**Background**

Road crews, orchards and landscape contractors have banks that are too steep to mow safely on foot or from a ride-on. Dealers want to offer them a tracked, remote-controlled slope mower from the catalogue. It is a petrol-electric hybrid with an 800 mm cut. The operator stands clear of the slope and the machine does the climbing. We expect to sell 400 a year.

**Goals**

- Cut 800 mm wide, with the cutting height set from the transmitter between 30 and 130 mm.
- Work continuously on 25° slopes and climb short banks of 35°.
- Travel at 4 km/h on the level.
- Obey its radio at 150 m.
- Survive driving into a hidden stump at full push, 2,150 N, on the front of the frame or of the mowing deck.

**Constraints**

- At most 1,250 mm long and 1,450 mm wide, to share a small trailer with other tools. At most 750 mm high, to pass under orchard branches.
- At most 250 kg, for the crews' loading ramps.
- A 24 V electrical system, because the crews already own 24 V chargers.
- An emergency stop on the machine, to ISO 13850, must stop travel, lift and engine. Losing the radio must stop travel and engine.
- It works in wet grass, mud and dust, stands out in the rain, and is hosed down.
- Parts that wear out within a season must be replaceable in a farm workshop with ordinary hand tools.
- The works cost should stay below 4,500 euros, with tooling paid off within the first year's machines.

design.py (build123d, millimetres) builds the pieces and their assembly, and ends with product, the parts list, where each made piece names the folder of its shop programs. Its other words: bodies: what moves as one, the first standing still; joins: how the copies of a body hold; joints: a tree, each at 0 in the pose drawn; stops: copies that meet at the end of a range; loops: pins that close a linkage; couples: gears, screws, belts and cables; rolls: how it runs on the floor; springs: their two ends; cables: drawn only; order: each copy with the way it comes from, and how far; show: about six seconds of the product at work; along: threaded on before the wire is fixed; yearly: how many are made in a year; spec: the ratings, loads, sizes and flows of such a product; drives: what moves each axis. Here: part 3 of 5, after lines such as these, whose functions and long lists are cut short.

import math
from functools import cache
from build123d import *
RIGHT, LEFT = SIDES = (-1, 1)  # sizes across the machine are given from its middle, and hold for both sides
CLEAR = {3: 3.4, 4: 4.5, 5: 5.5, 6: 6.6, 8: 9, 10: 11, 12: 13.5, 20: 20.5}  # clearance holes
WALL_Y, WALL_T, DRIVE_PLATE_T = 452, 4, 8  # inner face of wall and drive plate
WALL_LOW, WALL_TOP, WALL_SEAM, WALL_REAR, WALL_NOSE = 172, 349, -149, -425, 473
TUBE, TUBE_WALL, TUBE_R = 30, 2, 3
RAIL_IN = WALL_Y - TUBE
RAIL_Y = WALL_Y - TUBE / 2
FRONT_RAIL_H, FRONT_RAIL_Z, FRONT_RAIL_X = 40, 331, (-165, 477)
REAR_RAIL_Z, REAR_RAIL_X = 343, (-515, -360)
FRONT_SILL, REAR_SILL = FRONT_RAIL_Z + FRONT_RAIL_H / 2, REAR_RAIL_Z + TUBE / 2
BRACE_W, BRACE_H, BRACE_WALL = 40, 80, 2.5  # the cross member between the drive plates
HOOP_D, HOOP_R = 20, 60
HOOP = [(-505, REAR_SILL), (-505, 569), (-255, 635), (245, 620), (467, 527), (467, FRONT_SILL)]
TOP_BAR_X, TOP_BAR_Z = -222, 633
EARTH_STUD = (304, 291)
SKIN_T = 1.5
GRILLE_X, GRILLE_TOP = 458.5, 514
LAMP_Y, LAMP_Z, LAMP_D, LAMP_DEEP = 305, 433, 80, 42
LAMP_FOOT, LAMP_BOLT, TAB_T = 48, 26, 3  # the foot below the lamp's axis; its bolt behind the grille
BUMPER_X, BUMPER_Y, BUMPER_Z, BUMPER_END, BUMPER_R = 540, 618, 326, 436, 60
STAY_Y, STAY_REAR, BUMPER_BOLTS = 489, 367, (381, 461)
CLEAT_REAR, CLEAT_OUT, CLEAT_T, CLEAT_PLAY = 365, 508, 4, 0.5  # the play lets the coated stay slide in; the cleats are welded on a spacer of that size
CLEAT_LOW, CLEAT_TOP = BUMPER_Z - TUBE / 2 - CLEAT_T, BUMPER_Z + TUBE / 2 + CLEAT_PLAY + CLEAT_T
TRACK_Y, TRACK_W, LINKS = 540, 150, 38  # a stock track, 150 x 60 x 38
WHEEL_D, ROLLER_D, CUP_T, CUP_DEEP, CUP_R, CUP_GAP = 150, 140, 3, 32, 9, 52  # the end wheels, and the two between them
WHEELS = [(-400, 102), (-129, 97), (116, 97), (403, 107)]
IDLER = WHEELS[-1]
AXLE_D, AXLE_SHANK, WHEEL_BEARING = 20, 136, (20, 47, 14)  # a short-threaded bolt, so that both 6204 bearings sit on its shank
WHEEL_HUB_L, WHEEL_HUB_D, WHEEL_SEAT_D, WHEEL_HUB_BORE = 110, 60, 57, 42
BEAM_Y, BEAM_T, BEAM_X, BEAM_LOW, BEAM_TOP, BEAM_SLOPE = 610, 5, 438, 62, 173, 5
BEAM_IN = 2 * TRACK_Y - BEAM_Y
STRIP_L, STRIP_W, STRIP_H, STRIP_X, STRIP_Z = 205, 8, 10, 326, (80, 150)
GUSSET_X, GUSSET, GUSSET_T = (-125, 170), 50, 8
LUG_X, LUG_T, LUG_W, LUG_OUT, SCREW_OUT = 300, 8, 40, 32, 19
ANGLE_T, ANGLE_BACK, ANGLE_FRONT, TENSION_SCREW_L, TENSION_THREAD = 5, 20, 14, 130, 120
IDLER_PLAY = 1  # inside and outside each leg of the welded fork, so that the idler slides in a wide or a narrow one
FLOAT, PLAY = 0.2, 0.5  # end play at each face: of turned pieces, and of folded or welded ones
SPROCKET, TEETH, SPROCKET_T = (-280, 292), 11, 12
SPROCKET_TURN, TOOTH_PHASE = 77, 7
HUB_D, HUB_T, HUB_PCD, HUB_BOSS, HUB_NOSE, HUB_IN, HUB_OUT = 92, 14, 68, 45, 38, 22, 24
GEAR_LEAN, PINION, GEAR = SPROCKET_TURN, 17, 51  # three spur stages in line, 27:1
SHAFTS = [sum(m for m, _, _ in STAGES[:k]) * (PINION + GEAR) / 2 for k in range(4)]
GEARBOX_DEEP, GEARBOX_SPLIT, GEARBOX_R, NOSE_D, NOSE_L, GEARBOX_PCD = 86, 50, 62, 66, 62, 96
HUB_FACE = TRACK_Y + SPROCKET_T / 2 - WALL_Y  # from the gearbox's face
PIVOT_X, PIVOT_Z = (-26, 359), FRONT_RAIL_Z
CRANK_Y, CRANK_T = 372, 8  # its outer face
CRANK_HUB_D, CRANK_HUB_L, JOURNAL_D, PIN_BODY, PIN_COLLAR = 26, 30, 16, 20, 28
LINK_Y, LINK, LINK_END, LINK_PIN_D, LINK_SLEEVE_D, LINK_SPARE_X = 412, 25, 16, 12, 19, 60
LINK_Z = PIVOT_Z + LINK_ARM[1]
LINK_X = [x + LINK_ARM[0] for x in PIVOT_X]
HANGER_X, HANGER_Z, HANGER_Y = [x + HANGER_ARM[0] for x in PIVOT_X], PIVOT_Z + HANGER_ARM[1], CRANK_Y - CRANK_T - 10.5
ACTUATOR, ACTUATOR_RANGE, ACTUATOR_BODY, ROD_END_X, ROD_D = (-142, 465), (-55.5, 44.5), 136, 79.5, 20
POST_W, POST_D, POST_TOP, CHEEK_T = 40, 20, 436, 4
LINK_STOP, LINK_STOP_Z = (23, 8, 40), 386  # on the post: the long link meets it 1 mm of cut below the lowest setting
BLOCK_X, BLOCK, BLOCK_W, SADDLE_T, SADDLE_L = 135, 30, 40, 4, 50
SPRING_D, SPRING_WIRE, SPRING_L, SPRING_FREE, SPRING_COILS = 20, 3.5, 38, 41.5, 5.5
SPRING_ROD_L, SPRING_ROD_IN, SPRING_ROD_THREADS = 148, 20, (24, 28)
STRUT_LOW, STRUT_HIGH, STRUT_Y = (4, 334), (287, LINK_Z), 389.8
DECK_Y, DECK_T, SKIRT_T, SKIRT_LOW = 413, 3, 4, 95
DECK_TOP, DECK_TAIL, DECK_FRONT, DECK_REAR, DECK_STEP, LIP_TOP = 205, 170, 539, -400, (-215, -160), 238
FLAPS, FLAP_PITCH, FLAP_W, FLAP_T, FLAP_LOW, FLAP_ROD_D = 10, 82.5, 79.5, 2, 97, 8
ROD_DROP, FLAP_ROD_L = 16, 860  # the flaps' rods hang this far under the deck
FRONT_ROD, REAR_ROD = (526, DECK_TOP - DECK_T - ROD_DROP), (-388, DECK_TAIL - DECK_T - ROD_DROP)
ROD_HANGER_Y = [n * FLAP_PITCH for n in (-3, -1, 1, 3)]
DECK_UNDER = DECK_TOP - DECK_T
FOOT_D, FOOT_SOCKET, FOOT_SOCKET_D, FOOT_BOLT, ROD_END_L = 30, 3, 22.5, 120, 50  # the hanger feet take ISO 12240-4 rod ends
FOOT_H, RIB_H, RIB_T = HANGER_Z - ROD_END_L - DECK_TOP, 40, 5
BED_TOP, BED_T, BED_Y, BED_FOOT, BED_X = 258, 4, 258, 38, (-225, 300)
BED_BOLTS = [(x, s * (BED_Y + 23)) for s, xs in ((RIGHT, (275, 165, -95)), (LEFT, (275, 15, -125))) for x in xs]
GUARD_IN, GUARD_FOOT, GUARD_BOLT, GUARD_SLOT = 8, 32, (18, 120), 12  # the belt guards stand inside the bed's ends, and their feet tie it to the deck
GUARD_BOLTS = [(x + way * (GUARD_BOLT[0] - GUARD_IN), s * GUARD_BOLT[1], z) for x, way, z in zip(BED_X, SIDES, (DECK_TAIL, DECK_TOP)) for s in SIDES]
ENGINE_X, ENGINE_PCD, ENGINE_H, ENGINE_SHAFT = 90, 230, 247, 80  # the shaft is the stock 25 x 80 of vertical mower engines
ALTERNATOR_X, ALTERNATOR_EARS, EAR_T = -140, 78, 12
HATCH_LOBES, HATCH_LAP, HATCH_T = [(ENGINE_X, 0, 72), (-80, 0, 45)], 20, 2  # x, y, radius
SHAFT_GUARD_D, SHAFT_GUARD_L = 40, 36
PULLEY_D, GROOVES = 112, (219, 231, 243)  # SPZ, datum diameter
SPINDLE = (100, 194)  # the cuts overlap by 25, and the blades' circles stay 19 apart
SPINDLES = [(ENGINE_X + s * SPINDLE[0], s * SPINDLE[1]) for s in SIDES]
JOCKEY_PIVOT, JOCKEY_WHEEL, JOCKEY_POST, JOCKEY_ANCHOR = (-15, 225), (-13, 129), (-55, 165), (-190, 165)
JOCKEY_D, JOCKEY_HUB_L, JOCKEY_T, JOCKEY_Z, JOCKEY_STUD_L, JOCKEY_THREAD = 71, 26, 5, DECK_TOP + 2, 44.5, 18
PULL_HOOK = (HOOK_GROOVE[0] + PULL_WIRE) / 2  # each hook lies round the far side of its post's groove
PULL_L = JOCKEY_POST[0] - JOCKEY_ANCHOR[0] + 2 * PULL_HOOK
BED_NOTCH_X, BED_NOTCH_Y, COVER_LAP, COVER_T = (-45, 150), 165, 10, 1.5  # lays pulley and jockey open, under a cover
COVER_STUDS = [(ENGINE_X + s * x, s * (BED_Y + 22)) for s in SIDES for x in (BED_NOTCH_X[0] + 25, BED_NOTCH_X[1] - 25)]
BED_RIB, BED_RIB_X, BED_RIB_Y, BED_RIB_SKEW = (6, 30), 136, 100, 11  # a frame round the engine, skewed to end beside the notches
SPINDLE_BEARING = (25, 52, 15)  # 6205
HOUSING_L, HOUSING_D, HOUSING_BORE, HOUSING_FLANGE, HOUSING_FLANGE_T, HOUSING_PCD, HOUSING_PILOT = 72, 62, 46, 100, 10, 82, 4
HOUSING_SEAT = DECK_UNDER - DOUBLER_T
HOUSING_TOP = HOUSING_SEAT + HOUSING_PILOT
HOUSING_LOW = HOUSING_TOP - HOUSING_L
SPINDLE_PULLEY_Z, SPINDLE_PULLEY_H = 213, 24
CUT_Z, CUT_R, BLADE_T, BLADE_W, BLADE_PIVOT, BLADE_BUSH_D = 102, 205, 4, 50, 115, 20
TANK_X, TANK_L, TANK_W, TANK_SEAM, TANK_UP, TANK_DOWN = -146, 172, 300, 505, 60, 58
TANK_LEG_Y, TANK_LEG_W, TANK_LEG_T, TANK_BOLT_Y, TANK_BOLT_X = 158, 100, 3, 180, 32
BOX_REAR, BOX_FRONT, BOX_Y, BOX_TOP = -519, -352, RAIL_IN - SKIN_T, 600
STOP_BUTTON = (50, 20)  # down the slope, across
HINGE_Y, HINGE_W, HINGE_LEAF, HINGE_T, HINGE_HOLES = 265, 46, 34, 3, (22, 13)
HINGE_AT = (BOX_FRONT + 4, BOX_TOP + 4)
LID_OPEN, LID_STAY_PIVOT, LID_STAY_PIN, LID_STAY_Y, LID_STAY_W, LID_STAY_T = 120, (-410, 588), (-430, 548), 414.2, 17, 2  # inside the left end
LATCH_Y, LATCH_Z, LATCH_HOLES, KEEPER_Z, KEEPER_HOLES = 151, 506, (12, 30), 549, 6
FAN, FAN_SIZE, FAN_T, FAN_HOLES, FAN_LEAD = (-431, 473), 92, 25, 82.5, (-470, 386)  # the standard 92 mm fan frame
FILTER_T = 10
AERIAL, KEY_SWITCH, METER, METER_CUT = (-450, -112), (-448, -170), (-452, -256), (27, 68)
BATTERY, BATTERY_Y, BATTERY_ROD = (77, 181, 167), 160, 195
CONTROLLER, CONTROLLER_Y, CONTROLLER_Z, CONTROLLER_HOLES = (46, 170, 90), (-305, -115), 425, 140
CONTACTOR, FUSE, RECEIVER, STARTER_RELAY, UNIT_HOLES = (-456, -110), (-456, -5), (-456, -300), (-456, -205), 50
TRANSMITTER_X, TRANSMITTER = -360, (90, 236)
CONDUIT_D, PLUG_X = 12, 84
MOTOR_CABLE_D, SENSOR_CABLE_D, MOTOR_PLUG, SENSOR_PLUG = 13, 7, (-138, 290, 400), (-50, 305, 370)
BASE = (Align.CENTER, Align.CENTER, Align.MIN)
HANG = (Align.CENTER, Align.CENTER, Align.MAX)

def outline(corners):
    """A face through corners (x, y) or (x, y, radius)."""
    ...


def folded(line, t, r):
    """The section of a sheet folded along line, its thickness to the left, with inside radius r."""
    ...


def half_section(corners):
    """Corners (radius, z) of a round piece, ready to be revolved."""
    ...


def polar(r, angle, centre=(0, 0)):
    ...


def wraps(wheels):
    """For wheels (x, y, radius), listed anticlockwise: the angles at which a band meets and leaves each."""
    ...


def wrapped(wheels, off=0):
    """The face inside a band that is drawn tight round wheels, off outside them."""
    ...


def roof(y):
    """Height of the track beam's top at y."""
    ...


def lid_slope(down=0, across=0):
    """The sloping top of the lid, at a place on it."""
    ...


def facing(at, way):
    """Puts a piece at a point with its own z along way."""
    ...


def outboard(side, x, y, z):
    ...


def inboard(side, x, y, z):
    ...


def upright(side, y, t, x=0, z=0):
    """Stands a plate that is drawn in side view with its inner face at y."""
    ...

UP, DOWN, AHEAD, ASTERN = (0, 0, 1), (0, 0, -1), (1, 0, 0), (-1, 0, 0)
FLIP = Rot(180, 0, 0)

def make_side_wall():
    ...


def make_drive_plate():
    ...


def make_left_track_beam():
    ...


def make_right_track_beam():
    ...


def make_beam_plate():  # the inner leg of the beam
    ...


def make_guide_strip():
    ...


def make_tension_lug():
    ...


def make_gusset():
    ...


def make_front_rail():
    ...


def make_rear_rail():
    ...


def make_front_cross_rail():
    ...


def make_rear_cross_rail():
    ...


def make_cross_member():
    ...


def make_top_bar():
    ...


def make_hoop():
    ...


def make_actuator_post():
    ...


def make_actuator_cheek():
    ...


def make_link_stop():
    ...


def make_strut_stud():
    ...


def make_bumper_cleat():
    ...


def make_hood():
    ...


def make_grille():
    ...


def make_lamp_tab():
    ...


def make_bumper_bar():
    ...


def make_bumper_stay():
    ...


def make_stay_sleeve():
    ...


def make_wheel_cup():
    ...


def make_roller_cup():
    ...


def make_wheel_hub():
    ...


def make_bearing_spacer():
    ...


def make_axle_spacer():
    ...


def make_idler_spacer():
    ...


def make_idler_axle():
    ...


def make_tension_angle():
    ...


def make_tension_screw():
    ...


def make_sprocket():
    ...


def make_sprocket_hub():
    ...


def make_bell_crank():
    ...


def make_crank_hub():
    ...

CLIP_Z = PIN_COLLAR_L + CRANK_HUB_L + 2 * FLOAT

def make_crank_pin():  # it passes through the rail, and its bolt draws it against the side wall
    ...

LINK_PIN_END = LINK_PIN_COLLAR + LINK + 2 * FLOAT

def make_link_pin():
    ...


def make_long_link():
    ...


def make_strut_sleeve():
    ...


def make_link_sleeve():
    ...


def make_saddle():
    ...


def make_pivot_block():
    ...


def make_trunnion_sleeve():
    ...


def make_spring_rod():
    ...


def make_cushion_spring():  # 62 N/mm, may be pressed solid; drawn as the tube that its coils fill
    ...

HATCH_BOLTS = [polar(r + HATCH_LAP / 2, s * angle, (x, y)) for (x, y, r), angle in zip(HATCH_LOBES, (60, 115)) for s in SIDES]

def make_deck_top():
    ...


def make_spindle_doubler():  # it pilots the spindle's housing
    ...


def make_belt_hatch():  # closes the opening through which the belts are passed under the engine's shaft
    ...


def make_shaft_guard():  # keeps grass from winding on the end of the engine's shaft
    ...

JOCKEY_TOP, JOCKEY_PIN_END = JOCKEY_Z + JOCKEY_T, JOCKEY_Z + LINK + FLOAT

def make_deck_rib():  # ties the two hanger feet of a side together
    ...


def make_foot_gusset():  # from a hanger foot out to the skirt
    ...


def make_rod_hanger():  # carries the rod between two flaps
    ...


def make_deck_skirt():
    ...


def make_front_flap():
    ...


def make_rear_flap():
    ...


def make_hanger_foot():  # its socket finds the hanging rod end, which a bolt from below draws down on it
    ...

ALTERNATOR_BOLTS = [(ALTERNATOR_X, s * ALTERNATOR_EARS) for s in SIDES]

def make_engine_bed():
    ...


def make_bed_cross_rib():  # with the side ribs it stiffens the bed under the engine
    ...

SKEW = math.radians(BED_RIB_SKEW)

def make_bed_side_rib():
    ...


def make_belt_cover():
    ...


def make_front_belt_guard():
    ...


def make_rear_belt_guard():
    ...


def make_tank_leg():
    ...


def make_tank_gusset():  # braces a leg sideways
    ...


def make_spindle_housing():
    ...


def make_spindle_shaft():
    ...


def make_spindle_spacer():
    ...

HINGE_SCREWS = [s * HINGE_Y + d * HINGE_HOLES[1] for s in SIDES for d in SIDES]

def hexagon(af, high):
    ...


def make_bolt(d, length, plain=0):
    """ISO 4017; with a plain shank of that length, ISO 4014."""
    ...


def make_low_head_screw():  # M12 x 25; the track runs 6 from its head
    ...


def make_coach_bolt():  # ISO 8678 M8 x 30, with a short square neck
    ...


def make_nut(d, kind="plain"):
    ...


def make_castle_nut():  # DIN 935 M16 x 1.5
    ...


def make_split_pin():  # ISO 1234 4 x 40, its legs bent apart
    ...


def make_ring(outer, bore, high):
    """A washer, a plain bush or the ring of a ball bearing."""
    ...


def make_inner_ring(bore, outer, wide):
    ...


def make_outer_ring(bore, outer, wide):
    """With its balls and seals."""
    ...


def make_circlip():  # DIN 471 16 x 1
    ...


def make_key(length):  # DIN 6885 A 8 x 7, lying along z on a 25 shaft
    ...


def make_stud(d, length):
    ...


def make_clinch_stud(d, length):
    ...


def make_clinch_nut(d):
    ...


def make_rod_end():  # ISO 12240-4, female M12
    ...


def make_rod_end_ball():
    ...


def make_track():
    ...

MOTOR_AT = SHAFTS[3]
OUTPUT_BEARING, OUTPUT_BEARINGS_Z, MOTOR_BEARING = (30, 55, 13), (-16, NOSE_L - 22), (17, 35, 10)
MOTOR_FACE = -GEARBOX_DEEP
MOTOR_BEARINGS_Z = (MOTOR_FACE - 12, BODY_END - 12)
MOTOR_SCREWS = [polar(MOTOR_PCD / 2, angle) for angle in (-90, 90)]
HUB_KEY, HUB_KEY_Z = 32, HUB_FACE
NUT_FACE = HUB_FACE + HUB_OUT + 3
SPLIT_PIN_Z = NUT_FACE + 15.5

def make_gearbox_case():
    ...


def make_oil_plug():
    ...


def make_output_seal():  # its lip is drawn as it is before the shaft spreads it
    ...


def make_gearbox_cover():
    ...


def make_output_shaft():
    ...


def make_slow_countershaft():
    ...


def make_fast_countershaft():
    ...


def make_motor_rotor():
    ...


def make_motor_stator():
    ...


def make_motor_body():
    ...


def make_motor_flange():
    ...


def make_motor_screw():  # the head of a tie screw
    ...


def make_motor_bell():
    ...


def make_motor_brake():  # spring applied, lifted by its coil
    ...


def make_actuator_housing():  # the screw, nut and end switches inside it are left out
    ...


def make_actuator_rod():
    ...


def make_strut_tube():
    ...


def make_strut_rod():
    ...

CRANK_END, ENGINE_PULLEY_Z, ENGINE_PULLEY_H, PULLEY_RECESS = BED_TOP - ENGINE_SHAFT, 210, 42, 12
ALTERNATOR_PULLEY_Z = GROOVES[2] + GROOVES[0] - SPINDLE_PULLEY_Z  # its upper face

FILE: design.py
def v_belt(*pulleys):
    """An XPZ belt round pulleys (x, y, datum diameter), listed anticlockwise; its cogs are left out."""
    wheels = [(x, y, d / 2 + 2) for x, y, d in pulleys]
    (x, y, R), (start, _) = wheels[0], wraps(wheels)[0]
    section = Pos(x, y) * Rot(0, 0, start) * half_section([(R, -4.85), (R, 4.85), (R - 8, 2.086), (R - 8, -2.086)])
    with BuildPart() as belt:
        sweep(section, wrapped(wheels).wire())
    return belt.part


def make_spindle_belt():  # XPZ 812; the jockey wheel presses its slack run outward
    return v_belt((0, 0, PULLEY_D), (*SPINDLE, PULLEY_D), (*JOCKEY_WHEEL, JOCKEY_D))


def make_alternator_belt():  # XPZ 812
    return v_belt((0, 0, PULLEY_D), (ALTERNATOR_X - ENGINE_X, 0, PULLEY_D))


def make_fuel_tank():
    with BuildPart() as tank:
        with BuildSketch():
            RectangleRounded(TANK_L, TANK_W, 28)
        plan = tank.pending_faces[0]
        extrude(amount=TANK_UP, taper=3)
        extrude(plan, -TANK_DOWN, taper=6)
        fillet(tank.edges().group_by(Axis.Z)[-1] + tank.edges().group_by(Axis.Z)[0], 14)
        with BuildSketch(Plane.XY.offset(-2)):  # the seam, with an ear at each end
            RectangleRounded(TANK_L + 12, TANK_W + 12, 34)
            RectangleRounded(TANK_LEG_W - 6, 2 * TANK_BOLT_Y + 22, 8)
            with GridLocations(2 * TANK_BOLT_X, 2 * TANK_BOLT_Y, 2, 2):
                Circle(CLEAR[6] / 2, mode=Mode.SUBTRACT)
        extrude(amount=2)
        with Locations((0, 20, TANK_UP)):
            Cylinder(24, 8, align=BASE)
        Box(TANK_L - 26, TANK_W - 26, 2 * TANK_DOWN - 14, mode=Mode.SUBTRACT)
        with Locations((0, 20, 0)):
            Cylinder(21, TANK_UP + 8, align=BASE, mode=Mode.SUBTRACT)
    return tank.part


def make_tank_cap():
    with BuildPart() as cap:
        revolve(half_section([(24, -5), (35, -5), (35, 11, 5), (0, 13), (0, 0), (24, 0)]))
        with PolarLocations(38, 10):
            Cylinder(6, 30, mode=Mode.SUBTRACT)
    return cap.part


def make_fuel_gauge():
    with BuildPart() as gauge:
        with BuildSketch():
            RectangleRounded(74, 30, 8)
        extrude(amount=7, taper=20)
    return gauge.part


# Electrics and fittings

def make_lamp_body():  # z points ahead from the grille's back, the foot lies at -y
    with BuildPart() as lamp:
        revolve(half_section([(0, -LAMP_DEEP), (24, -LAMP_DEEP), (LAMP_D / 2, -16), (LAMP_D / 2, 0), (0, 0)]))
        with Locations((0, -LAMP_FOOT, -LAMP_BOLT)):
            Box(20, 24, 18, align=(Align.CENTER, Align.MIN, Align.CENTER))
        with Locations(facing((0, -LAMP_FOOT, -LAMP_BOLT), (0, 1, 0))):
            Cylinder(3, 14, align=BASE, mode=Mode.SUBTRACT)
    return lamp.part


def make_lamp_lens():
    with BuildPart() as lens:
        revolve(half_section([(0, 0), (LAMP_D / 2 - 1, 0), (LAMP_D / 2 - 1, 8, 4), (0, 10)]))
        with Locations((0, 0, 7)):  # a collimator over each LED
            with PolarLocations(23, 6):
                Cone(10, 6, 4, align=BASE)
            Cone(10, 6, 4.5, align=BASE)
    return lens.part


def make_fan_frame():
    with BuildPart() as frame:
        with BuildSketch():
            RectangleRounded(FAN_SIZE, FAN_SIZE, 5)
            Circle(FAN_SIZE / 2 - 2, mode=Mode.SUBTRACT)
            with GridLocations(FAN_HOLES, FAN_HOLES, 2, 2):
                Circle(CLEAR[4] / 2, mode=Mode.SUBTRACT)
        extrude(amount=FAN_T)
        with Locations((0, 0, FAN_T)):
            for angle in (45, 135):
                Box(FAN_SIZE, 4, 2, rotation=(0, 0, angle), align=HANG)
            Cylinder(17, FAN_T - 3, align=HANG)
        with Locations((0, 0, FAN_T / 2)):
            with PolarLocations(29, 7):
                Box(26, 22, 1.5, rotation=(40, 0, 0))
    return frame.part


def make_fan_guard():
    wire, reach = 0.8, FAN_HOLES / math.sqrt(2)
    with BuildPart() as guard:
        for r in (15, 22, 29, 36, 43):
            revolve(Plane.XZ * Pos(r, 2.2) * Face(Wire.make_circle(wire)))
        for angle in (45, 135):
            with Locations((0, 0, 0.2)):
                Box(2 * reach - 7, 2 * wire, 2 * wire, rotation=(0, 0, angle), align=BASE)
        with GridLocations(FAN_HOLES, FAN_HOLES, 2, 2):
            Cylinder(4.3, 1.8, align=BASE)
            Hole(CLEAR[4] / 2)
    return guard.part


def make_vent_filter():  # its louvres fall outward; the mat behind them is left out
    with BuildPart() as grille:
        with BuildSketch():
            RectangleRounded(FAN_SIZE + 6, FAN_SIZE + 6, 6)
            Circle(FAN_SIZE / 2 - 3, mode=Mode.SUBTRACT)
            with GridLocations(FAN_HOLES, FAN_HOLES, 2, 2):
                Circle(CLEAR[4] / 2, mode=Mode.SUBTRACT)
        extrude(amount=FILTER_T)
        with Locations((0, 0, FILTER_T / 2 + 0.5)):
            with GridLocations(0, 8, 1, 9):
                Box(FAN_SIZE, 11, 1.2, rotation=(40, 0, 0))
    return grille.part


def hinge_leaf(knuckles):
    """A leaf on z = 0 that reaches toward -x from the corner of the box; knuckles: from, to along the pin."""
    pin = (HINGE_AT[0] - BOX_FRONT, HINGE_AT[1] - BOX_TOP)
    with BuildPart() as leaf:
        with BuildSketch():
            with Locations((-HINGE_LEAF / 2 - 1, 0)):
                RectangleRounded(HINGE_LEAF - 2, HINGE_W, 4)
            with Locations(*[(-HINGE_HOLES[0], s * HINGE_HOLES[1]) for s in SIDES]):
                Circle(CLEAR[4] / 2, mode=Mode.SUBTRACT)
        extrude(amount=HINGE_T)
        for start, end in knuckles:
            extrude(Plane.XZ.offset(-start) * wrapped([(-5, HINGE_T / 2, HINGE_T / 2), (*pin, 3.8)]), start - end)
    return leaf.part


def make_hinge_box_leaf():
    with BuildPart() as leaf:
        add(hinge_leaf([(-HINGE_W / 2 + 4, -9.2), (9.2, HINGE_W / 2 - 4)]))
        with Locations(Plane.XZ.shift_origin((HINGE_AT[0] - BOX_FRONT, 0, HINGE_AT[1] - BOX_TOP))):
            Cylinder(2, HINGE_W - 8)
    return leaf.part


def make_hinge_lid_leaf():
    with BuildPart() as leaf:
        add(hinge_leaf([(-9, 9)]))
        with Locations(Plane.XZ.shift_origin((HINGE_AT[0] - BOX_FRONT, 0, HINGE_AT[1] - BOX_TOP))):
            Hole(2.05)
    return leaf.part


LATCH_PIVOT, BAIL = 8, KEEPER_Z - LATCH_Z + 1.5  # turned up, the bail draws on the keeper's hook by 0.5


def make_latch_base():  # z points away from the wall, x up it
    with BuildPart() as base:
        with Locations((-16, 0, 0)):
            Box(42, 13.6, 1.5, align=BASE)
        extrude(Plane.XZ * wrapped([(0, 2, 2), (0, LATCH_PIVOT, 3.5)]), 6.8, both=True)
        with Locations(Plane.XZ.shift_origin((0, 0, LATCH_PIVOT))):
            Cylinder(1.5, 17)
        with Locations(*[(-d, 0) for d in LATCH_HOLES]):
            Hole(1.6)
    return base.part


def make_latch_lever():
    with BuildPart() as lever:
        extrude(Plane.XZ * outline([(5.5, 3, 2), (5.5, 14, 4), (-38, 14, 10), (-52, 9), (-52, 6), (-30, 3)]), 8.5, both=True)
        extrude(Plane.XZ * outline([(8, 0), (8, 15), (-4, 15), (-4, 12.5), (-38, 12.5), (-50, 7.5), (-50, 0)]), 7, both=True, mode=Mode.SUBTRACT)
        with Locations(Plane.XZ.shift_origin((0, 0, LATCH_PIVOT))):
            Hole(1.55)
        with BuildSketch(Plane.XY.offset(4)):
            with Locations((-6 - BAIL / 2, 0)):
                RectangleRounded(BAIL, 27, 5)
                RectangleRounded(BAIL - 5, 22, 2.5, mode=Mode.SUBTRACT)
        extrude(amount=2.5)
    return lever.part


def make_latch_keeper():
    with BuildPart() as keeper:
        with BuildSketch():
            with Locations((3, 0)):
                RectangleRounded(12, 22, 4)
            with Locations(*[(3, s * KEEPER_HOLES) for s in SIDES]):
                Circle(1.6, mode=Mode.SUBTRACT)
        extrude(amount=1.5)
        extrude(Plane.XZ * folded([(-2, 1.5), (-9, 1.5), (-9, 6), (-4, 6)], 1.5, 1), 5, both=True)
    return keeper.part


def panel_unit(head, neck):
    """A unit for a 22 mm panel hole: its head (radius, z) above the panel and its threaded neck below."""
    with BuildPart() as unit:
        revolve(half_section([(0, -neck), (11, -neck), (11, 0), *head]))
    return unit.part


def make_stop_button():
    return panel_unit([(15, 0), (15, 8), (11, 10), (11, 15), (20, 15), (20, 26, 5), (0, 29)], 46)


def make_key_switch():
    with BuildPart() as switch:
        add(panel_unit([(15, 0), (15, 8, 3), (0, 8)], 42))
        with BuildSketch(Plane.YZ):
            with Locations((0, 19)):
                RectangleRounded(18, 24, 6)
        extrude(amount=1.5, both=True)
    return switch.part


def make_aerial():
    return panel_unit([(14, 0), (14, 10), (10, 14), (8.5, 68, 5), (0, 68)], 18)

def make_charging_socket():
    with BuildPart() as socket:
        add(panel_unit([(14, 0), (14, 4), (0, 4)], 26))
        with BuildSketch():
            RectangleRounded(46, 30, 9)
            RectangleRounded(16, 42, 4)
        extrude(amount=9, taper=10)
    return socket.part


def make_panel_nut():
    with BuildPart() as nut:
        add(hexagon(27, 6))
        Hole(11)
    return nut.part


GASKET_T = 0.8  # squeezed from 1


def make_meter_gasket():
    with BuildPart() as gasket:
        Box(METER_CUT[0] + 7, METER_CUT[1] + 7, 1, align=BASE)
        Box(*METER_CUT, 4, mode=Mode.SUBTRACT)
    return gasket.part


def make_voltmeter():
    with BuildPart() as meter:
        with Locations((0, 0, GASKET_T)):
            Box(METER_CUT[0] + 8, METER_CUT[1] + 8, 3, align=BASE)
            Box(METER_CUT[0] - 0.4, METER_CUT[1] - 8, 22 + GASKET_T, align=HANG)
        for s in SIDES:  # two sprung arms snap under the panel
            edge = METER_CUT[1] / 2 - 0.2
            arm = [(edge - 4, -22), (edge, -22), (edge, -8), (edge + 0.7, -SKIN_T), (edge - 0.4, -SKIN_T), (edge - 0.4, -0.3), (edge - 1.4, -0.3), (edge - 1.4, -20), (edge - 4, -20)]
            extrude(Plane.YZ * outline([(s * y, z) for y, z in arm]), 5, both=True)
    return meter.part


BATTERY_POSTS = (24, 76)


def make_battery():
    with BuildPart() as battery:
        Box(*BATTERY, align=BASE)
        fillet(battery.edges().filter_by(Axis.Z), 4)
        with Locations(*[(BATTERY_POSTS[0], s * BATTERY_POSTS[1], BATTERY[2]) for s in SIDES]):
            Box(12, 12, 6, align=BASE)
    return battery.part


def make_motor_controller():  # its back lies on z = 0
    deep, long, high = CONTROLLER
    with BuildPart() as controller:
        Box(long, high, deep, align=BASE)
        with Locations((0, 0, deep)):
            with GridLocations(0, 9, 1, 9):
                Box(long, 5, 10, mode=Mode.SUBTRACT)
        with GridLocations(CONTROLLER_HOLES, 0, 2, 1):
            Cylinder(2, 10, align=BASE, mode=Mode.SUBTRACT)
    return controller.part


def floor_unit(wide, high, posts):
    with BuildPart() as unit:
        Box(UNIT_HOLES + 14, wide, high, align=BASE)
        fillet(unit.edges().filter_by(Axis.Z), 4)
        with Locations(*[(x, 0, high) for x in posts]):
            Cylinder(4, 12, align=BASE)
        with GridLocations(UNIT_HOLES, 0, 2, 1):
            Cylinder(2, 10, align=BASE, mode=Mode.SUBTRACT)
    return unit.part


CONTACTOR_H, FUSE_H, RECEIVER_H, RELAY_H, POST_X = 62, 26, 20, 44, 18


def make_contactor():
    return floor_unit(52, CONTACTOR_H, (-POST_X, POST_X))


def make_starter_relay():
    return floor_unit(44, RELAY_H, (-POST_X, POST_X))


def make_fuse_box():
    with BuildPart() as box:
        add(floor_unit(52, FUSE_H, (-POST_X, POST_X)))
        with Locations(*[(0, s * POST_X, FUSE_H) for s in SIDES]):  # outlets of the two blade fuses
            Box(6.3, 4, 12, align=BASE)
    return box.part


def make_receiver():
    return floor_unit(40, RECEIVER_H, (-POST_X,))


def hoop_top(x):
    """Height of the hoop's middle on its top run."""
    (x0, z0), (x1, z1) = HOOP[2:4]
    return z0 + (z1 - z0) * (x - x0) / (x1 - x0)


CONDUIT_DROP = HOOP_D / 2 + CONDUIT_D / 2 + 2


def make_cable_tie():  # round the hoop and the conduit under it
    inside = [(a * (TUBE / 2 - TUBE_R), b * (HOOP_D / 2 - TUBE_R), TUBE_R + 0.05) for a, b in ((1, -1), (1, 1), (-1, 1), (-1, -1))] + [(0, -CONDUIT_DROP, CONDUIT_D / 2)]
    with BuildPart() as tie:
        extrude(wrapped(inside, 1.2), 2.4, both=True)
        with Locations((0, -CONDUIT_DROP - CONDUIT_D / 2 - 3.5)):
            Box(6, 6, 8)
        extrude(wrapped(inside), 5, both=True, mode=Mode.SUBTRACT)
    return tie.part


def line_plug(long, wide, lead):
    """A plug and its socket, mated, on a lead of that diameter."""
    with BuildPart() as plug:
        Box(long, wide, wide)
        Box(20, wide + 4, wide + 4)
        fillet(plug.edges().filter_by(Axis.X), 2)
        Cylinder(lead / 2, long, rotation=(0, 90, 0), mode=Mode.SUBTRACT)
    return plug.part


def make_lamp_plug():
    return line_plug(46, 17, CONDUIT_D)


def make_motor_plug():
    return line_plug(46, 18, MOTOR_CABLE_D)


def make_sensor_plug():
    return line_plug(40, 14, SENSOR_CABLE_D)


def transmitter_plan(z, shrink):
    with BuildSketch(Plane.XY.offset(z)) as plan:
        RectangleRounded(TRANSMITTER[0] - shrink, TRANSMITTER[1] - shrink, 22 - shrink / 2)
    return plan.sketch


def make_transmitter_base():
    with BuildPart() as base:
        loft([transmitter_plan(0, 12), transmitter_plan(26, 0)])
    return base.part


def make_transmitter_top():
    with BuildPart() as top:
        loft([transmitter_plan(26, 0), transmitter_plan(38, 2), transmitter_plan(44, 10)], ruled=True)
        with Locations((-6, 0, 44)):
            Box(34, 60, 3, mode=Mode.SUBTRACT)
        with Locations(*[(0, s * 72, 44) for s in SIDES]):  # two sticks
            Cylinder(23, 6, mode=Mode.SUBTRACT)
        with Locations(*[(0, s * 72, 40) for s in SIDES]):
            Cylinder(4, 26, align=BASE)
        with Locations(*[(30, s * y, 44) for s in SIDES for y in (30, 44, 58)]):  # toggles
            Cylinder(2, 16, align=BASE)
        with Locations((28, 0, 44)):  # knob
            Cylinder(7, 12, align=BASE)
        with Locations((-30, 0, 44)):  # keys under the display
            with GridLocations(0, 11, 1, 6):
                Cylinder(3, 1.5, align=BASE)
    return top.part


def make_transmitter_guard():
    with BuildPart() as guard:
        with BuildLine(Plane.XZ) as path:
            FilletPolyline((-28, 0), (-28, 8), (-42, 34), (42, 34), (28, 8), (28, 0), radius=8)
        sweep(Pos(-28, 0) * Face(Wire.make_circle(3.5)), path.line)
        with Locations((0, 0, 34)):  # grip
            Cylinder(5, 50, rotation=(0, 90, 0))
    return guard.part


# Places that several copies share

AXLES = [outboard(s, x, TRACK_Y, z) for s in SIDES for x, z in WHEELS]
FIXED_AXLES = [(s, x, z) for s in SIDES for x, z in WHEELS[:-1]]
TENSIONERS = [(s * y, way * s) for s in SIDES for y, way in ((BEAM_Y, 1), (BEAM_IN, -1))]
LEAN = (math.cos(math.radians(GEAR_LEAN)), 0, math.sin(math.radians(GEAR_LEAN)))
GEARBOXES = [Location(Plane((SPROCKET[0], s * WALL_Y, SPROCKET[1]), x_dir=LEAN, z_dir=(0, s, 0))) for s in SIDES]
MOTORS = [box * Pos(MOTOR_AT, 0, 0) for box in GEARBOXES]
HUBS = [box * Pos(0, 0, HUB_FACE) for box in GEARBOXES]
CRANKS = [(s, x) for s in SIDES for x in PIVOT_X]
LINK_PINS = [(s, x) for s in SIDES for x in LINK_X]
HANGERS = [(s, x) for s in SIDES for x in HANGER_X]
RODS = [facing((0, s * LINK_Y, ACTUATOR[1]), AHEAD) for s in SIDES]
STRUT_LEAN = math.degrees(math.atan2(STRUT_HIGH[1] - STRUT_LOW[1], STRUT_HIGH[0] - STRUT_LOW[0]))
STRUTS = [Pos(STRUT_LOW[0], s * STRUT_Y, STRUT_LOW[1]) * Rot(0, -STRUT_LEAN, 0) for s in SIDES]
HOUSING_BOLTS = [Pos(*polar(HOUSING_PCD / 2, 45 + 90 * k, at)) for at in SPINDLES for k in range(4)]
CUTTERS = [Pos(ENGINE_X, 0, 0) * Rot(0, 0, 90 - 90 * s) for s in SIDES]
JOCKEYS = [CUTTERS[0] * Pos(*JOCKEY_WHEEL, JOCKEY_TOP), CUTTERS[1] * Pos(*JOCKEY_WHEEL, JOCKEY_TOP + JOCKEY_HUB_L) * FLIP]
PULL_ENDS = [(JOCKEY_ANCHOR[0] - PULL_HOOK + along, JOCKEY_ANCHOR[1]) for along in (0, PULL_L)]
BLADES = [Pos(*at, 0) * Rot(0, 0, turn) * Pos(BLADE_PIVOT, 0, 0) for at in SPINDLES for turn in (0, 180)]
PULLEY_FACES = [*[Pos(*at, SPINDLE_PULLEY_Z + SPINDLE_PULLEY_H) for at in SPINDLES], Pos(ALTERNATOR_X, 0, ALTERNATOR_PULLEY_Z - SPINDLE_PULLEY_H) * FLIP,
                Pos(ENGINE_X, 0, CRANK_END - PLAY) * FLIP]
FLAP_Y = [(k - (FLAPS - 1) / 2) * FLAP_PITCH for k in range(FLAPS)]
ENGINE = Pos(ENGINE_X, 0, BED_TOP)
TANK = Pos(TANK_X, 0, TANK_SEAM)
TANK_BOLTS = [(TANK_X + a * TANK_BOLT_X, s * TANK_BOLT_Y) for s in SIDES for a in SIDES]
FAN_FACE = outboard(RIGHT, FAN[0], RAIL_IN, FAN[1])
FAN_SCREWS = [FAN_FACE * Pos(a * FAN_HOLES / 2, b * FAN_HOLES / 2) for a in SIDES for b in SIDES]
FILTER_FACE = outboard(LEFT, FAN[0], RAIL_IN, FAN[1])
FILTER_SCREWS = [FILTER_FACE * Pos(a * FAN_HOLES / 2, b * FAN_HOLES / 2) for a in SIDES for b in SIDES]
CHEEK_IN = BOX_Y - 1 - SKIN_T
LID_STAY_ENDS = [inboard(LEFT, x, 0, z) for x, z in (LID_STAY_PIVOT, LID_STAY_PIN)]
BUMPER_SEATS = [Pos(x, s * STAY_Y, 0) for s in SIDES for x in BUMPER_BOLTS]
HINGE_SEATS = [*[Pos(BOX_FRONT - HINGE_HOLES[0], y, BOX_TOP) for y in HINGE_SCREWS], *[facing((BOX_FRONT, y, BOX_TOP - HINGE_HOLES[0]), AHEAD) for y in HINGE_SCREWS]]
LATCHES = [Location(Plane((BOX_REAR, s * LATCH_Y, LATCH_Z), x_dir=UP, z_dir=ASTERN)) for s in SIDES]
LAMPS = [facing((GRILLE_X, s * LAMP_Y, LAMP_Z), AHEAD) for s in SIDES]
LAMP_SEATS = [facing((GRILLE_X - LAMP_BOLT, s * LAMP_Y, LAMP_Z - LAMP_FOOT - TAB_T), DOWN) for s in SIDES]
STOP = lid_slope(*STOP_BUTTON).location
REMOTE = Pos(TRANSMITTER_X, 0, BOX_TOP)
WALL_OUT = WALL_Y + WALL_T
SPRING_SEATS = (BLOCK_X - BLOCK / 2 - SPRING_L, BLOCK_X + BLOCK / 2)
SPRING_NUT = SPRING_SEATS[1] + SPRING_L + 2.5

if __name__ == "__main__":
    def placed(piece, places):
        return [place * piece for place in places]

    def both_ends(places):
        return [place * turn for place in places for turn in (Rot(0, 0, 0), FLIP)]

    assembly = Compound(children=[
        *placed(make_side_wall(), [upright(s, WALL_Y, WALL_T) for s in SIDES]),  # Side wall
        *placed(make_drive_plate(), [upright(s, WALL_Y, DRIVE_PLATE_T) for s in SIDES]),  # Drive plate
        Location() * make_right_track_beam(),  # Right track beam-1
        Location() * make_left_track_beam(),  # Left track beam-1
        *placed(make_beam_plate(), [upright(s, BEAM_IN, BEAM_T) for s in SIDES]),  # Beam plate
        *placed(make_guide_strip(), [outboard(s, end * STRIP_X, BEAM_Y, z) for s in SIDES for end in SIDES for z in STRIP_Z]),  # Guide strip
        *placed(make_tension_lug(), [Location(Plane((LUG_X, y, IDLER[1]), x_dir=(0, way, 0), z_dir=AHEAD)) for y, way in TENSIONERS]),  # Tension lug
        *placed(make_gusset(), [Location(Plane((x - s * GUSSET_T / 2, s * WALL_OUT, roof(WALL_OUT)), x_dir=(0, s, 0), z_dir=(s, 0, 0))) for s in SIDES for x in GUSSET_X]),  # Gusset
        *placed(make_front_rail(), [Pos(0, s * RAIL_Y, FRONT_RAIL_Z) for s in SIDES]),  # Front rail
        *placed(make_rear_rail(), [Pos(0, s * RAIL_Y, REAR_RAIL_Z) for s in SIDES]),  # Rear rail
        Pos(FRONT_RAIL_X[1] - TUBE / 2, 0, FRONT_RAIL_Z) * make_front_cross_rail(),  # Front cross rail-1
        Pos(REAR_RAIL_X[0] + TUBE / 2, 0, REAR_RAIL_Z) * make_rear_cross_rail(),  # Rear cross rail-1
        Pos(WALL_REAR + BRACE_W / 2, 0, REAR_SILL - TUBE - BRACE_H / 2) * make_cross_member(),  # Cross member-1
        *placed(make_hoop(), [Pos(0, s * RAIL_Y, 0) for s in SIDES]),  # Hoop
        Pos(TOP_BAR_X, 0, TOP_BAR_Z) * make_top_bar(),  # Top bar-1
        *placed(make_actuator_post(), [Pos(ACTUATOR[0], s * LINK_Y, FRONT_RAIL_Z - 10) for s in SIDES]),  # Actuator post
        *placed(make_actuator_cheek(), [upright(s, y, CHEEK_T, *ACTUATOR) for s in SIDES for y in (RAIL_IN, RAIL_IN - POST_D - CHEEK_T)]),  # Actuator cheek
        *placed(make_link_stop(), [Pos(ACTUATOR[0] + POST_W / 2, s * LINK_Y, LINK_STOP_Z) for s in SIDES]),  # Link stop
        *placed(make_strut_stud(), [inboard(s, STRUT_LOW[0], RAIL_IN, STRUT_LOW[1]) for s in SIDES]),  # Strut stud
        *placed(make_bumper_cleat(), [Pos(0, s * WALL_OUT, z) * Rot(90 - 90 * s, 0, 0) for s in SIDES for z in (CLEAT_LOW + CLEAT_T / 2, CLEAT_TOP - CLEAT_T / 2)]),  # Bumper cleat
        Location() * make_hood(),  # Hood-1
        facing((GRILLE_X, 0, LAMP_Z), AHEAD) * make_grille(),  # Grille-1
        *placed(make_lamp_tab(), [Pos(GRILLE_X, s * LAMP_Y, LAMP_Z - LAMP_FOOT - TAB_T) for s in SIDES]),  # Lamp tab
        *placed(make_lamp_body(), LAMPS),  # Lamp body
        *placed(make_lamp_lens(), LAMPS),  # Lamp lens
        *placed(make_ring(12, 6.4, 1.6), LAMP_SEATS),  # Lamp washer
        *placed(make_bolt(6, 16), [at * Pos(0, 0, 1.6) for at in LAMP_SEATS]),  # Lamp bolt
        outboard(RIGHT, EARTH_STUD[0], WALL_OUT, EARTH_STUD[1]) * make_bolt(8, 20),  # Earth bolt-1
        inboard(RIGHT, EARTH_STUD[0], WALL_Y, EARTH_STUD[1]) * make_nut(8, "lock"),  # Earth nut-1

        Pos(0, 0, BUMPER_Z) * make_bumper_bar(),  # Bumper bar-1
        *placed(make_bumper_stay(), [Pos(0, s * STAY_Y, BUMPER_Z) for s in SIDES]),  # Bumper stay
        *placed(make_stay_sleeve(), [at * Pos(0, 0, BUMPER_Z - TUBE / 2) for at in BUMPER_SEATS]),  # Stay sleeve
        *placed(make_ring(20, 10.5, 2), [at * Pos(0, 0, CLEAT_TOP) for at in BUMPER_SEATS]),  # Bumper washer
        *placed(make_bolt(10, 60), [at * Pos(0, 0, CLEAT_TOP + 2) for at in BUMPER_SEATS]),  # Bumper bolt
        *placed(make_nut(10, "lock"), [at * Pos(0, 0, CLEAT_LOW) * FLIP for at in BUMPER_SEATS]),  # Bumper nut

        *placed(make_track(), [Pos(0, s * TRACK_Y, 0) * Rot(90, 0, 0) for s in SIDES]),  # Track
        *placed(make_wheel_hub(), AXLES),  # Wheel hub
        *placed(make_wheel_cup(), [end * Pos(0, 0, CUP_GAP / 2) for end in both_ends([AXLES[n] for n in (0, 3, 4, 7)])]),  # Wheel cup
        *placed(make_roller_cup(), [end * Pos(0, 0, CUP_GAP / 2) for end in both_ends([AXLES[n] for n in (1, 2, 5, 6)])]),  # Roller cup
        *placed(make_outer_ring(*WHEEL_BEARING), [end * Pos(0, 0, WHEEL_HUB_L / 2 - WHEEL_BEARING[2]) for end in both_ends(AXLES)]),  # Wheel bearing outer ring
        *placed(make_inner_ring(*WHEEL_BEARING), [end * Pos(0, 0, WHEEL_HUB_L / 2 - WHEEL_BEARING[2]) for end in both_ends(AXLES)]),  # Wheel bearing inner ring
        *placed(make_bearing_spacer(), [axle * Pos(0, 0, WHEEL_BEARING[2] - WHEEL_HUB_L / 2) for axle in AXLES]),  # Bearing spacer
        *placed(make_axle_spacer(), [end * Pos(0, 0, WHEEL_HUB_L / 2) for end in both_ends(AXLES[0:3] + AXLES[4:7])]),  # Axle spacer
        *placed(make_bolt(20, 165, AXLE_SHANK), [outboard(s, x, BEAM_Y, z) * Rot(0, 0, 30) for s, x, z in FIXED_AXLES]),  # Axle bolt
        *placed(make_nut(20, "lock"), [inboard(s, x, BEAM_IN, z) for s, x, z in FIXED_AXLES]),  # Axle nut
        *placed(make_idler_spacer(), [end * Pos(0, 0, WHEEL_HUB_L / 2) for end in both_ends(AXLES[3::4])]),  # Idler spacer
        *placed(make_idler_axle(), AXLES[3::4]),  # Idler axle
        *placed(make_tension_angle(), [facing((IDLER[0], y + way * IDLER_PLAY, IDLER[1]), (0, way, 0)) for y, way in TENSIONERS]),  # Tension angle
        *placed(make_bolt(10, 20), [facing((IDLER[0], y + way * (IDLER_PLAY + ANGLE_T), IDLER[1]), (0, way, 0)) for y, way in TENSIONERS]),  # Idler bolt
        *placed(make_tension_screw(), [facing((IDLER[0] - ANGLE_BACK + ANGLE_T, y + way * SCREW_OUT, IDLER[1]), ASTERN) for y, way in TENSIONERS]),  # Tension screw
        *placed(make_nut(12), [facing((x, y + way * SCREW_OUT, IDLER[1]), to) for y, way in TENSIONERS for x, to in ((LUG_X + LUG_T, AHEAD), (LUG_X, ASTERN))]),  # Tension nut

        *placed(make_gearbox_case(), GEARBOXES),  # Gearbox case
        *placed(make_gearbox_cover(), GEARBOXES),  # Gearbox cover
        *placed(make_output_shaft(), GEARBOXES),  # Output gear shaft
        *placed(make_ring(OUTPUT_BEARING[1], OUTPUT_BEARING[0], OUTPUT_BEARING[2]), [box * Pos(0, 0, z) for box in GEARBOXES for z in OUTPUT_BEARINGS_Z]),  # Output bearing
        *placed(make_output_seal(), [box * Pos(0, 0, NOSE_L - 8) for box in GEARBOXES]),  # Output seal
        *placed(make_oil_plug(), GEARBOXES),  # Oil plug
        *placed(make_slow_countershaft(), [box * Pos(SHAFTS[1], 0, 0) for box in GEARBOXES]),  # Slow countershaft
        *placed(make_fast_countershaft(), [box * Pos(SHAFTS[2], 0, 0) for box in GEARBOXES]),  # Fast countershaft
        *placed(make_motor_rotor(), MOTORS),  # Motor rotor
        *placed(make_motor_stator(), MOTORS),  # Motor stator
        *placed(make_motor_body(), MOTORS),  # Motor body
        *placed(make_motor_flange(), MOTORS),  # Motor flange
        *placed(make_motor_screw(), [motor * Pos(*at, MOTOR_FACE) for motor in MOTORS for at in MOTOR_SCREWS]),  # Motor screw
        *placed(make_motor_bell(), MOTORS),  # Motor bell
        *placed(make_motor_brake(), MOTORS),  # Motor brake
        *placed(make_ring(MOTOR_BEARING[1], MOTOR_BEARING[0], MOTOR_BEARING[2]), [motor * Pos(0, 0, z) for motor in MOTORS for z in MOTOR_BEARINGS_Z]),  # Motor bearing
        *placed(make_bolt(10, 25), [box * Pos(*polar(GEARBOX_PCD / 2, 45 + 90 * k), DRIVE_PLATE_T) for box in GEARBOXES for k in range(4)]),  # Gearbox bolt
        *placed(make_key(HUB_KEY), [box * Pos(0, 0, HUB_KEY_Z) for box in GEARBOXES]),  # Hub key
        *placed(make_sprocket_hub(), HUBS),  # Sprocket hub
        *placed(make_sprocket(), [upright(s, TRACK_Y - SPROCKET_T / 2, SPROCKET_T, *SPROCKET) * Rot(0, 0, SPROCKET_TURN) for s in SIDES]),  # Sprocket
        *placed(make_bolt(10, 40), [hub * Pos(*polar(HUB_PCD / 2, 90 * k), HUB_T) for hub in HUBS for k in range(4)]),  # Hub bolt
        *placed(make_nut(10, "lock"), [hub * Rot(0, 0, 90 * k) * Pos(0, HUB_PCD / 2, -SPROCKET_T) * FLIP for hub in HUBS for k in range(4)]),  # Hub nut
        *placed(make_ring(30, 17, 3), [hub * Pos(0, 0, HUB_OUT) for hub in HUBS]),  # Hub washer
        *placed(make_castle_nut(), [box * Pos(0, 0, NUT_FACE) for box in GEARBOXES]),  # Castle nut
        *placed(make_split_pin(), [box * Pos(12, 0, SPLIT_PIN_Z) * Rot(0, 90, 0) for box in GEARBOXES]),  # Split pin

        *placed(make_crank_pin(), [inboard(s, x, RAIL_IN, PIVOT_Z) for s, x in CRANKS]),  # Crank pin
        *placed(make_low_head_screw(), [outboard(s, x, WALL_OUT, PIVOT_Z) for s, x in CRANKS]),  # Crank bolt
        *placed(make_circlip(), [inboard(s, x, RAIL_IN - CLIP_Z - 0.05, PIVOT_Z) for s, x in CRANKS]),  # Crank circlip
        *placed(make_bell_crank(), [upright(s, CRANK_Y - CRANK_T, CRANK_T, x, PIVOT_Z) for s, x in CRANKS]),  # Bell crank
        *placed(make_crank_hub(), [outboard(s, x, CRANK_Y - CRANK_T, PIVOT_Z) for s, x in CRANKS]),  # Crank hub
        *placed(make_ring(JOURNAL_D + 2, JOURNAL_D, CRANK_HUB_L), [outboard(s, x, CRANK_Y - CRANK_T, PIVOT_Z) for s, x in CRANKS]),  # Crank bush
        *placed(make_link_pin(), [outboard(s, x, CRANK_Y, LINK_Z) for s, x in LINK_PINS]),  # Link pin
        *placed(make_ring(24, 8.4, 2), [outboard(s, x, CRANK_Y + LINK_PIN_END, LINK_Z) for s, x in LINK_PINS]),  # Link washer
        *placed(make_bolt(8, 16), [outboard(s, x, CRANK_Y + LINK_PIN_END + 2, LINK_Z) for s, x in LINK_PINS]),  # Link bolt
        *placed(make_long_link(), [Pos(0, s * LINK_Y, LINK_Z) for s in SIDES]),  # Long link
        *placed(make_link_sleeve(), [*[outboard(s, x, LINK_Y - LINK / 2, LINK_Z) for s, x in LINK_PINS], *[at * Pos(*JOCKEY_PIVOT, JOCKEY_Z) for at in CUTTERS]]),  # Link sleeve
        *placed(make_ring(LINK_PIN_D + 2, LINK_PIN_D, LINK), [outboard(s, x, LINK_Y - LINK / 2, LINK_Z) for s, x in LINK_PINS]),  # Link bush
        *placed(make_strut_sleeve(), [outboard(s, STRUT_HIGH[0], LINK_Y - LINK / 2, LINK_Z) for s in SIDES]),  # Strut sleeve
        *placed(make_saddle(), [Pos(BLOCK_X, s * LINK_Y, LINK_Z + LINK / 2) for s in SIDES]),  # Saddle
        *placed(make_actuator_housing(), [Pos(ACTUATOR[0], s * LINK_Y, ACTUATOR[1]) for s in SIDES]),  # Actuator housing
        *placed(make_actuator_rod(), [Pos(ACTUATOR[0], s * LINK_Y, ACTUATOR[1]) for s in SIDES]),  # Actuator rod
        *placed(make_bolt(8, 50, 28), [outboard(s, ACTUATOR[0], RAIL_IN + CHEEK_T, ACTUATOR[1]) for s in SIDES]),  # Actuator bolt
        *placed(make_ring(16, 8.4, 1.6), [inboard(s, ACTUATOR[0], RAIL_IN - POST_D - CHEEK_T, ACTUATOR[1]) for s in SIDES]),  # Actuator washer
        *placed(make_nut(8, "lock"), [inboard(s, ACTUATOR[0], RAIL_IN - POST_D - CHEEK_T - 1.6, ACTUATOR[1]) for s in SIDES]),  # Actuator nut
        *placed(make_spring_rod(), [rod * Pos(0, 0, ROD_END_X - SPRING_ROD_IN) for rod in RODS]),  # Spring rod
        *placed(make_cushion_spring(), [rod * Pos(0, 0, x) for rod in RODS for x in SPRING_SEATS]),  # Cushion spring
        *placed(make_ring(24, 13, 2.5), [rod * Pos(0, 0, x) for rod in RODS for x in (ROD_END_X, SPRING_NUT - 2.5)]),  # Spring washer
        *placed(make_nut(12, "lock"), [rod * Pos(0, 0, SPRING_NUT) for rod in RODS]),  # Spring nut
        *placed(make_pivot_block(), [Pos(BLOCK_X, s * LINK_Y, ACTUATOR[1]) for s in SIDES]),  # Pivot block
        *placed(make_trunnion_sleeve(), [end * Pos(0, 0, BLOCK_W / 2) for end in both_ends([outboard(s, BLOCK_X, LINK_Y, ACTUATOR[1]) for s in SIDES])]),  # Trunnion sleeve
        *placed(make_bolt(10, 16), [end * Pos(0, 0, BLOCK_W / 2 + SADDLE_T + 2 * PLAY) for end in both_ends([outboard(s, BLOCK_X, LINK_Y, ACTUATOR[1]) for s in SIDES])]),  # Trunnion bolt
        *placed(make_strut_tube(), STRUTS),  # Gas spring tube
        *placed(make_strut_rod(), STRUTS),  # Gas spring rod
        *placed(make_bolt(8, 50), [outboard(s, STRUT_HIGH[0], LINK_Y + LINK / 2, LINK_Z) for s in SIDES]),  # Strut bolt
        *placed(make_nut(8, "thin"), [inboard(s, STRUT_HIGH[0], LINK_Y - LINK / 2, LINK_Z) for s in SIDES]),  # Strut thin nut
        *placed(make_nut(8, "lock"), [inboard(s, x, STRUT_Y - 5 - FLOAT, z) for s in SIDES for x, z in (STRUT_LOW, STRUT_HIGH)]),  # Strut nut
        *placed(make_bolt(12, 45), [outboard(s, x, CRANK_Y, HANGER_Z) for s, x in HANGERS]),  # Hanger bolt
        *placed(make_ring(24, 13, 2.5), [inboard(s, x, CRANK_Y - CRANK_T, HANGER_Z) for s, x in HANGERS]),  # Hanger washer
        *placed(make_nut(12, "lock"), [inboard(s, x, HANGER_Y - 8, HANGER_Z) for s, x in HANGERS]),  # Hanger nut
        *placed(make_rod_end_ball(), [outboard(s, x, HANGER_Y, HANGER_Z) for s, x in HANGERS]),  # Rod end ball
        *placed(make_rod_end(), [Pos(x, s * HANGER_Y, HANGER_Z) for s, x in HANGERS]),  # Rod end
        *placed(make_hanger_foot(), [Pos(x, s * HANGER_Y, DECK_TOP) for s, x in HANGERS]),  # Hanger foot
        *placed(make_bolt(12, FOOT_BOLT), [Pos(x, s * HANGER_Y, DECK_UNDER) * FLIP for s, x in HANGERS]),  # Foot bolt

        Location() * make_deck_top(),  # Deck top-1
        *placed(make_deck_skirt(), [upright(s, DECK_Y, SKIRT_T) for s in SIDES]),  # Deck skirt
        *placed(make_deck_rib(), [Pos(sum(HANGER_X) / 2, s * HANGER_Y, DECK_TOP) for s in SIDES]),  # Deck rib
        *placed(make_foot_gusset(), [Location(Plane((x - s * RIB_T / 2, s * (HANGER_Y + FOOT_D / 2), DECK_TOP), x_dir=(0, s, 0), z_dir=(s, 0, 0))) for s, x in HANGERS]),  # Foot gusset

        *placed(make_rod_hanger(), [Pos(x, y - FLAP_T / 2, z) for x, z in (FRONT_ROD, REAR_ROD) for y in ROD_HANGER_Y]),  # Rod hanger
        *placed(make_spindle_doubler(), [Pos(*at, HOUSING_SEAT) for at in SPINDLES]),  # Spindle doubler
        Pos(0, 0, DECK_UNDER - HATCH_T) * make_belt_hatch(),  # Belt hatch-1
        Pos(ENGINE_X, 0, DECK_UNDER - SHAFT_GUARD_L) * make_shaft_guard(),  # Shaft guard-1
        *placed(make_clinch_nut(6), [Pos(*at, DECK_TOP) for at in HATCH_BOLTS]),  # Hatch nut
        *placed(make_bolt(6, 12), [Pos(*at, DECK_UNDER - HATCH_T) * FLIP for at in HATCH_BOLTS]),  # Hatch bolt
        *placed(make_front_flap(), [Pos(FRONT_ROD[0], y, FRONT_ROD[1]) for y in FLAP_Y]),  # Front flap
        *placed(make_rear_flap(), [Pos(REAR_ROD[0], y, REAR_ROD[1]) * Rot(0, 0, 180) for y in FLAP_Y]),  # Rear flap
        *placed(make_stud(FLAP_ROD_D, FLAP_ROD_L), [outboard(RIGHT, x, FLAP_ROD_L / 2, z) for x, z in (FRONT_ROD, REAR_ROD)]),  # Flap rod
        *placed(make_nut(8, "lock"), [outboard(s, x, DECK_Y + SKIRT_T, z) for x, z in (FRONT_ROD, REAR_ROD) for s in SIDES]),  # Flap nut
        Location() * make_engine_bed(),  # Engine bed-1
        *placed(make_bed_cross_rib(), [at * Pos(BED_RIB_X, 0, BED_TOP) * Rot(0, 0, 90 - BED_RIB_SKEW) for at in CUTTERS]),  # Bed cross rib
        *placed(make_bed_side_rib(), [at * Pos(BED_RIB_Y * math.tan(SKEW), BED_RIB_Y, BED_TOP) for at in CUTTERS]),  # Bed side rib
        *placed(make_belt_cover(), CUTTERS),  # Belt cover
        *placed(make_clinch_stud(6, 16), [Pos(*at, DECK_UNDER) for at in COVER_STUDS]),  # Cover stud
        *placed(make_nut(6, "lock"), [Pos(*at, DECK_TOP + COVER_T) for at in COVER_STUDS]),  # Cover nut
        Pos(BED_X[1] - GUARD_IN, 0, 0) * make_front_belt_guard(),  # Front belt guard-1
        Pos(BED_X[0] + GUARD_IN, 0, 0) * Rot(0, 0, 180) * make_rear_belt_guard(),  # Rear belt guard-1
        *placed(make_tank_leg(), [Pos(TANK_X, s * TANK_LEG_Y, BED_TOP) * Rot(0, 0, 90 - 90 * s) for s in SIDES]),  # Tank leg
        *placed(make_tank_gusset(), [Location(Plane((TANK_X - s * TANK_LEG_T / 2, s * (TANK_LEG_Y + TANK_LEG_T), BED_TOP), x_dir=(0, s, 0), z_dir=(s, 0, 0))) for s in SIDES]),  # Tank gusset
        *placed(make_bolt(8, 20), [*[Pos(*at, DECK_TOP + BED_T) for at in BED_BOLTS], *[Pos(x, y, z + FLAP_T) for x, y, z in GUARD_BOLTS]]),  # Bed bolt
        *placed(make_nut(8, "lock"), [*[Pos(*at, DECK_UNDER) * FLIP for at in BED_BOLTS], *[Pos(x, y, z - DECK_T) * FLIP for x, y, z in GUARD_BOLTS]]),  # Bed nut
        *placed(make_spindle_housing(), [Pos(*at, HOUSING_LOW) for at in SPINDLES]),  # Spindle housing
        *placed(make_coach_bolt(), [*[at * Pos(0, 0, DECK_TOP) for at in HOUSING_BOLTS], *[Pos(*at, BED_TOP - BED_T) * FLIP for at in ALTERNATOR_BOLTS]]),  # Coach bolt
        *placed(make_nut(8, "lock"), [*[at * Pos(0, 0, HOUSING_SEAT - HOUSING_FLANGE_T) * FLIP for at in HOUSING_BOLTS], *[Pos(*at, BED_TOP + EAR_T) for at in ALTERNATOR_BOLTS]]),  # Coach nut
        *placed(make_outer_ring(*SPINDLE_BEARING), [Pos(*at, z) for at in SPINDLES for z in (HOUSING_LOW, HOUSING_TOP - SPINDLE_BEARING[2])]),  # Spindle bearing outer ring
        *placed(make_inner_ring(*SPINDLE_BEARING), [Pos(*at, z) for at in SPINDLES for z in (HOUSING_LOW, HOUSING_TOP - SPINDLE_BEARING[2])]),  # Spindle bearing inner ring
        *placed(make_spindle_shaft(), [Pos(*at, 0) for at in SPINDLES]),  # Spindle shaft
        *placed(make_spindle_spacer(), [Pos(*at, HOUSING_LOW + SPINDLE_BEARING[2]) for at in SPINDLES]),  # Spindle spacer
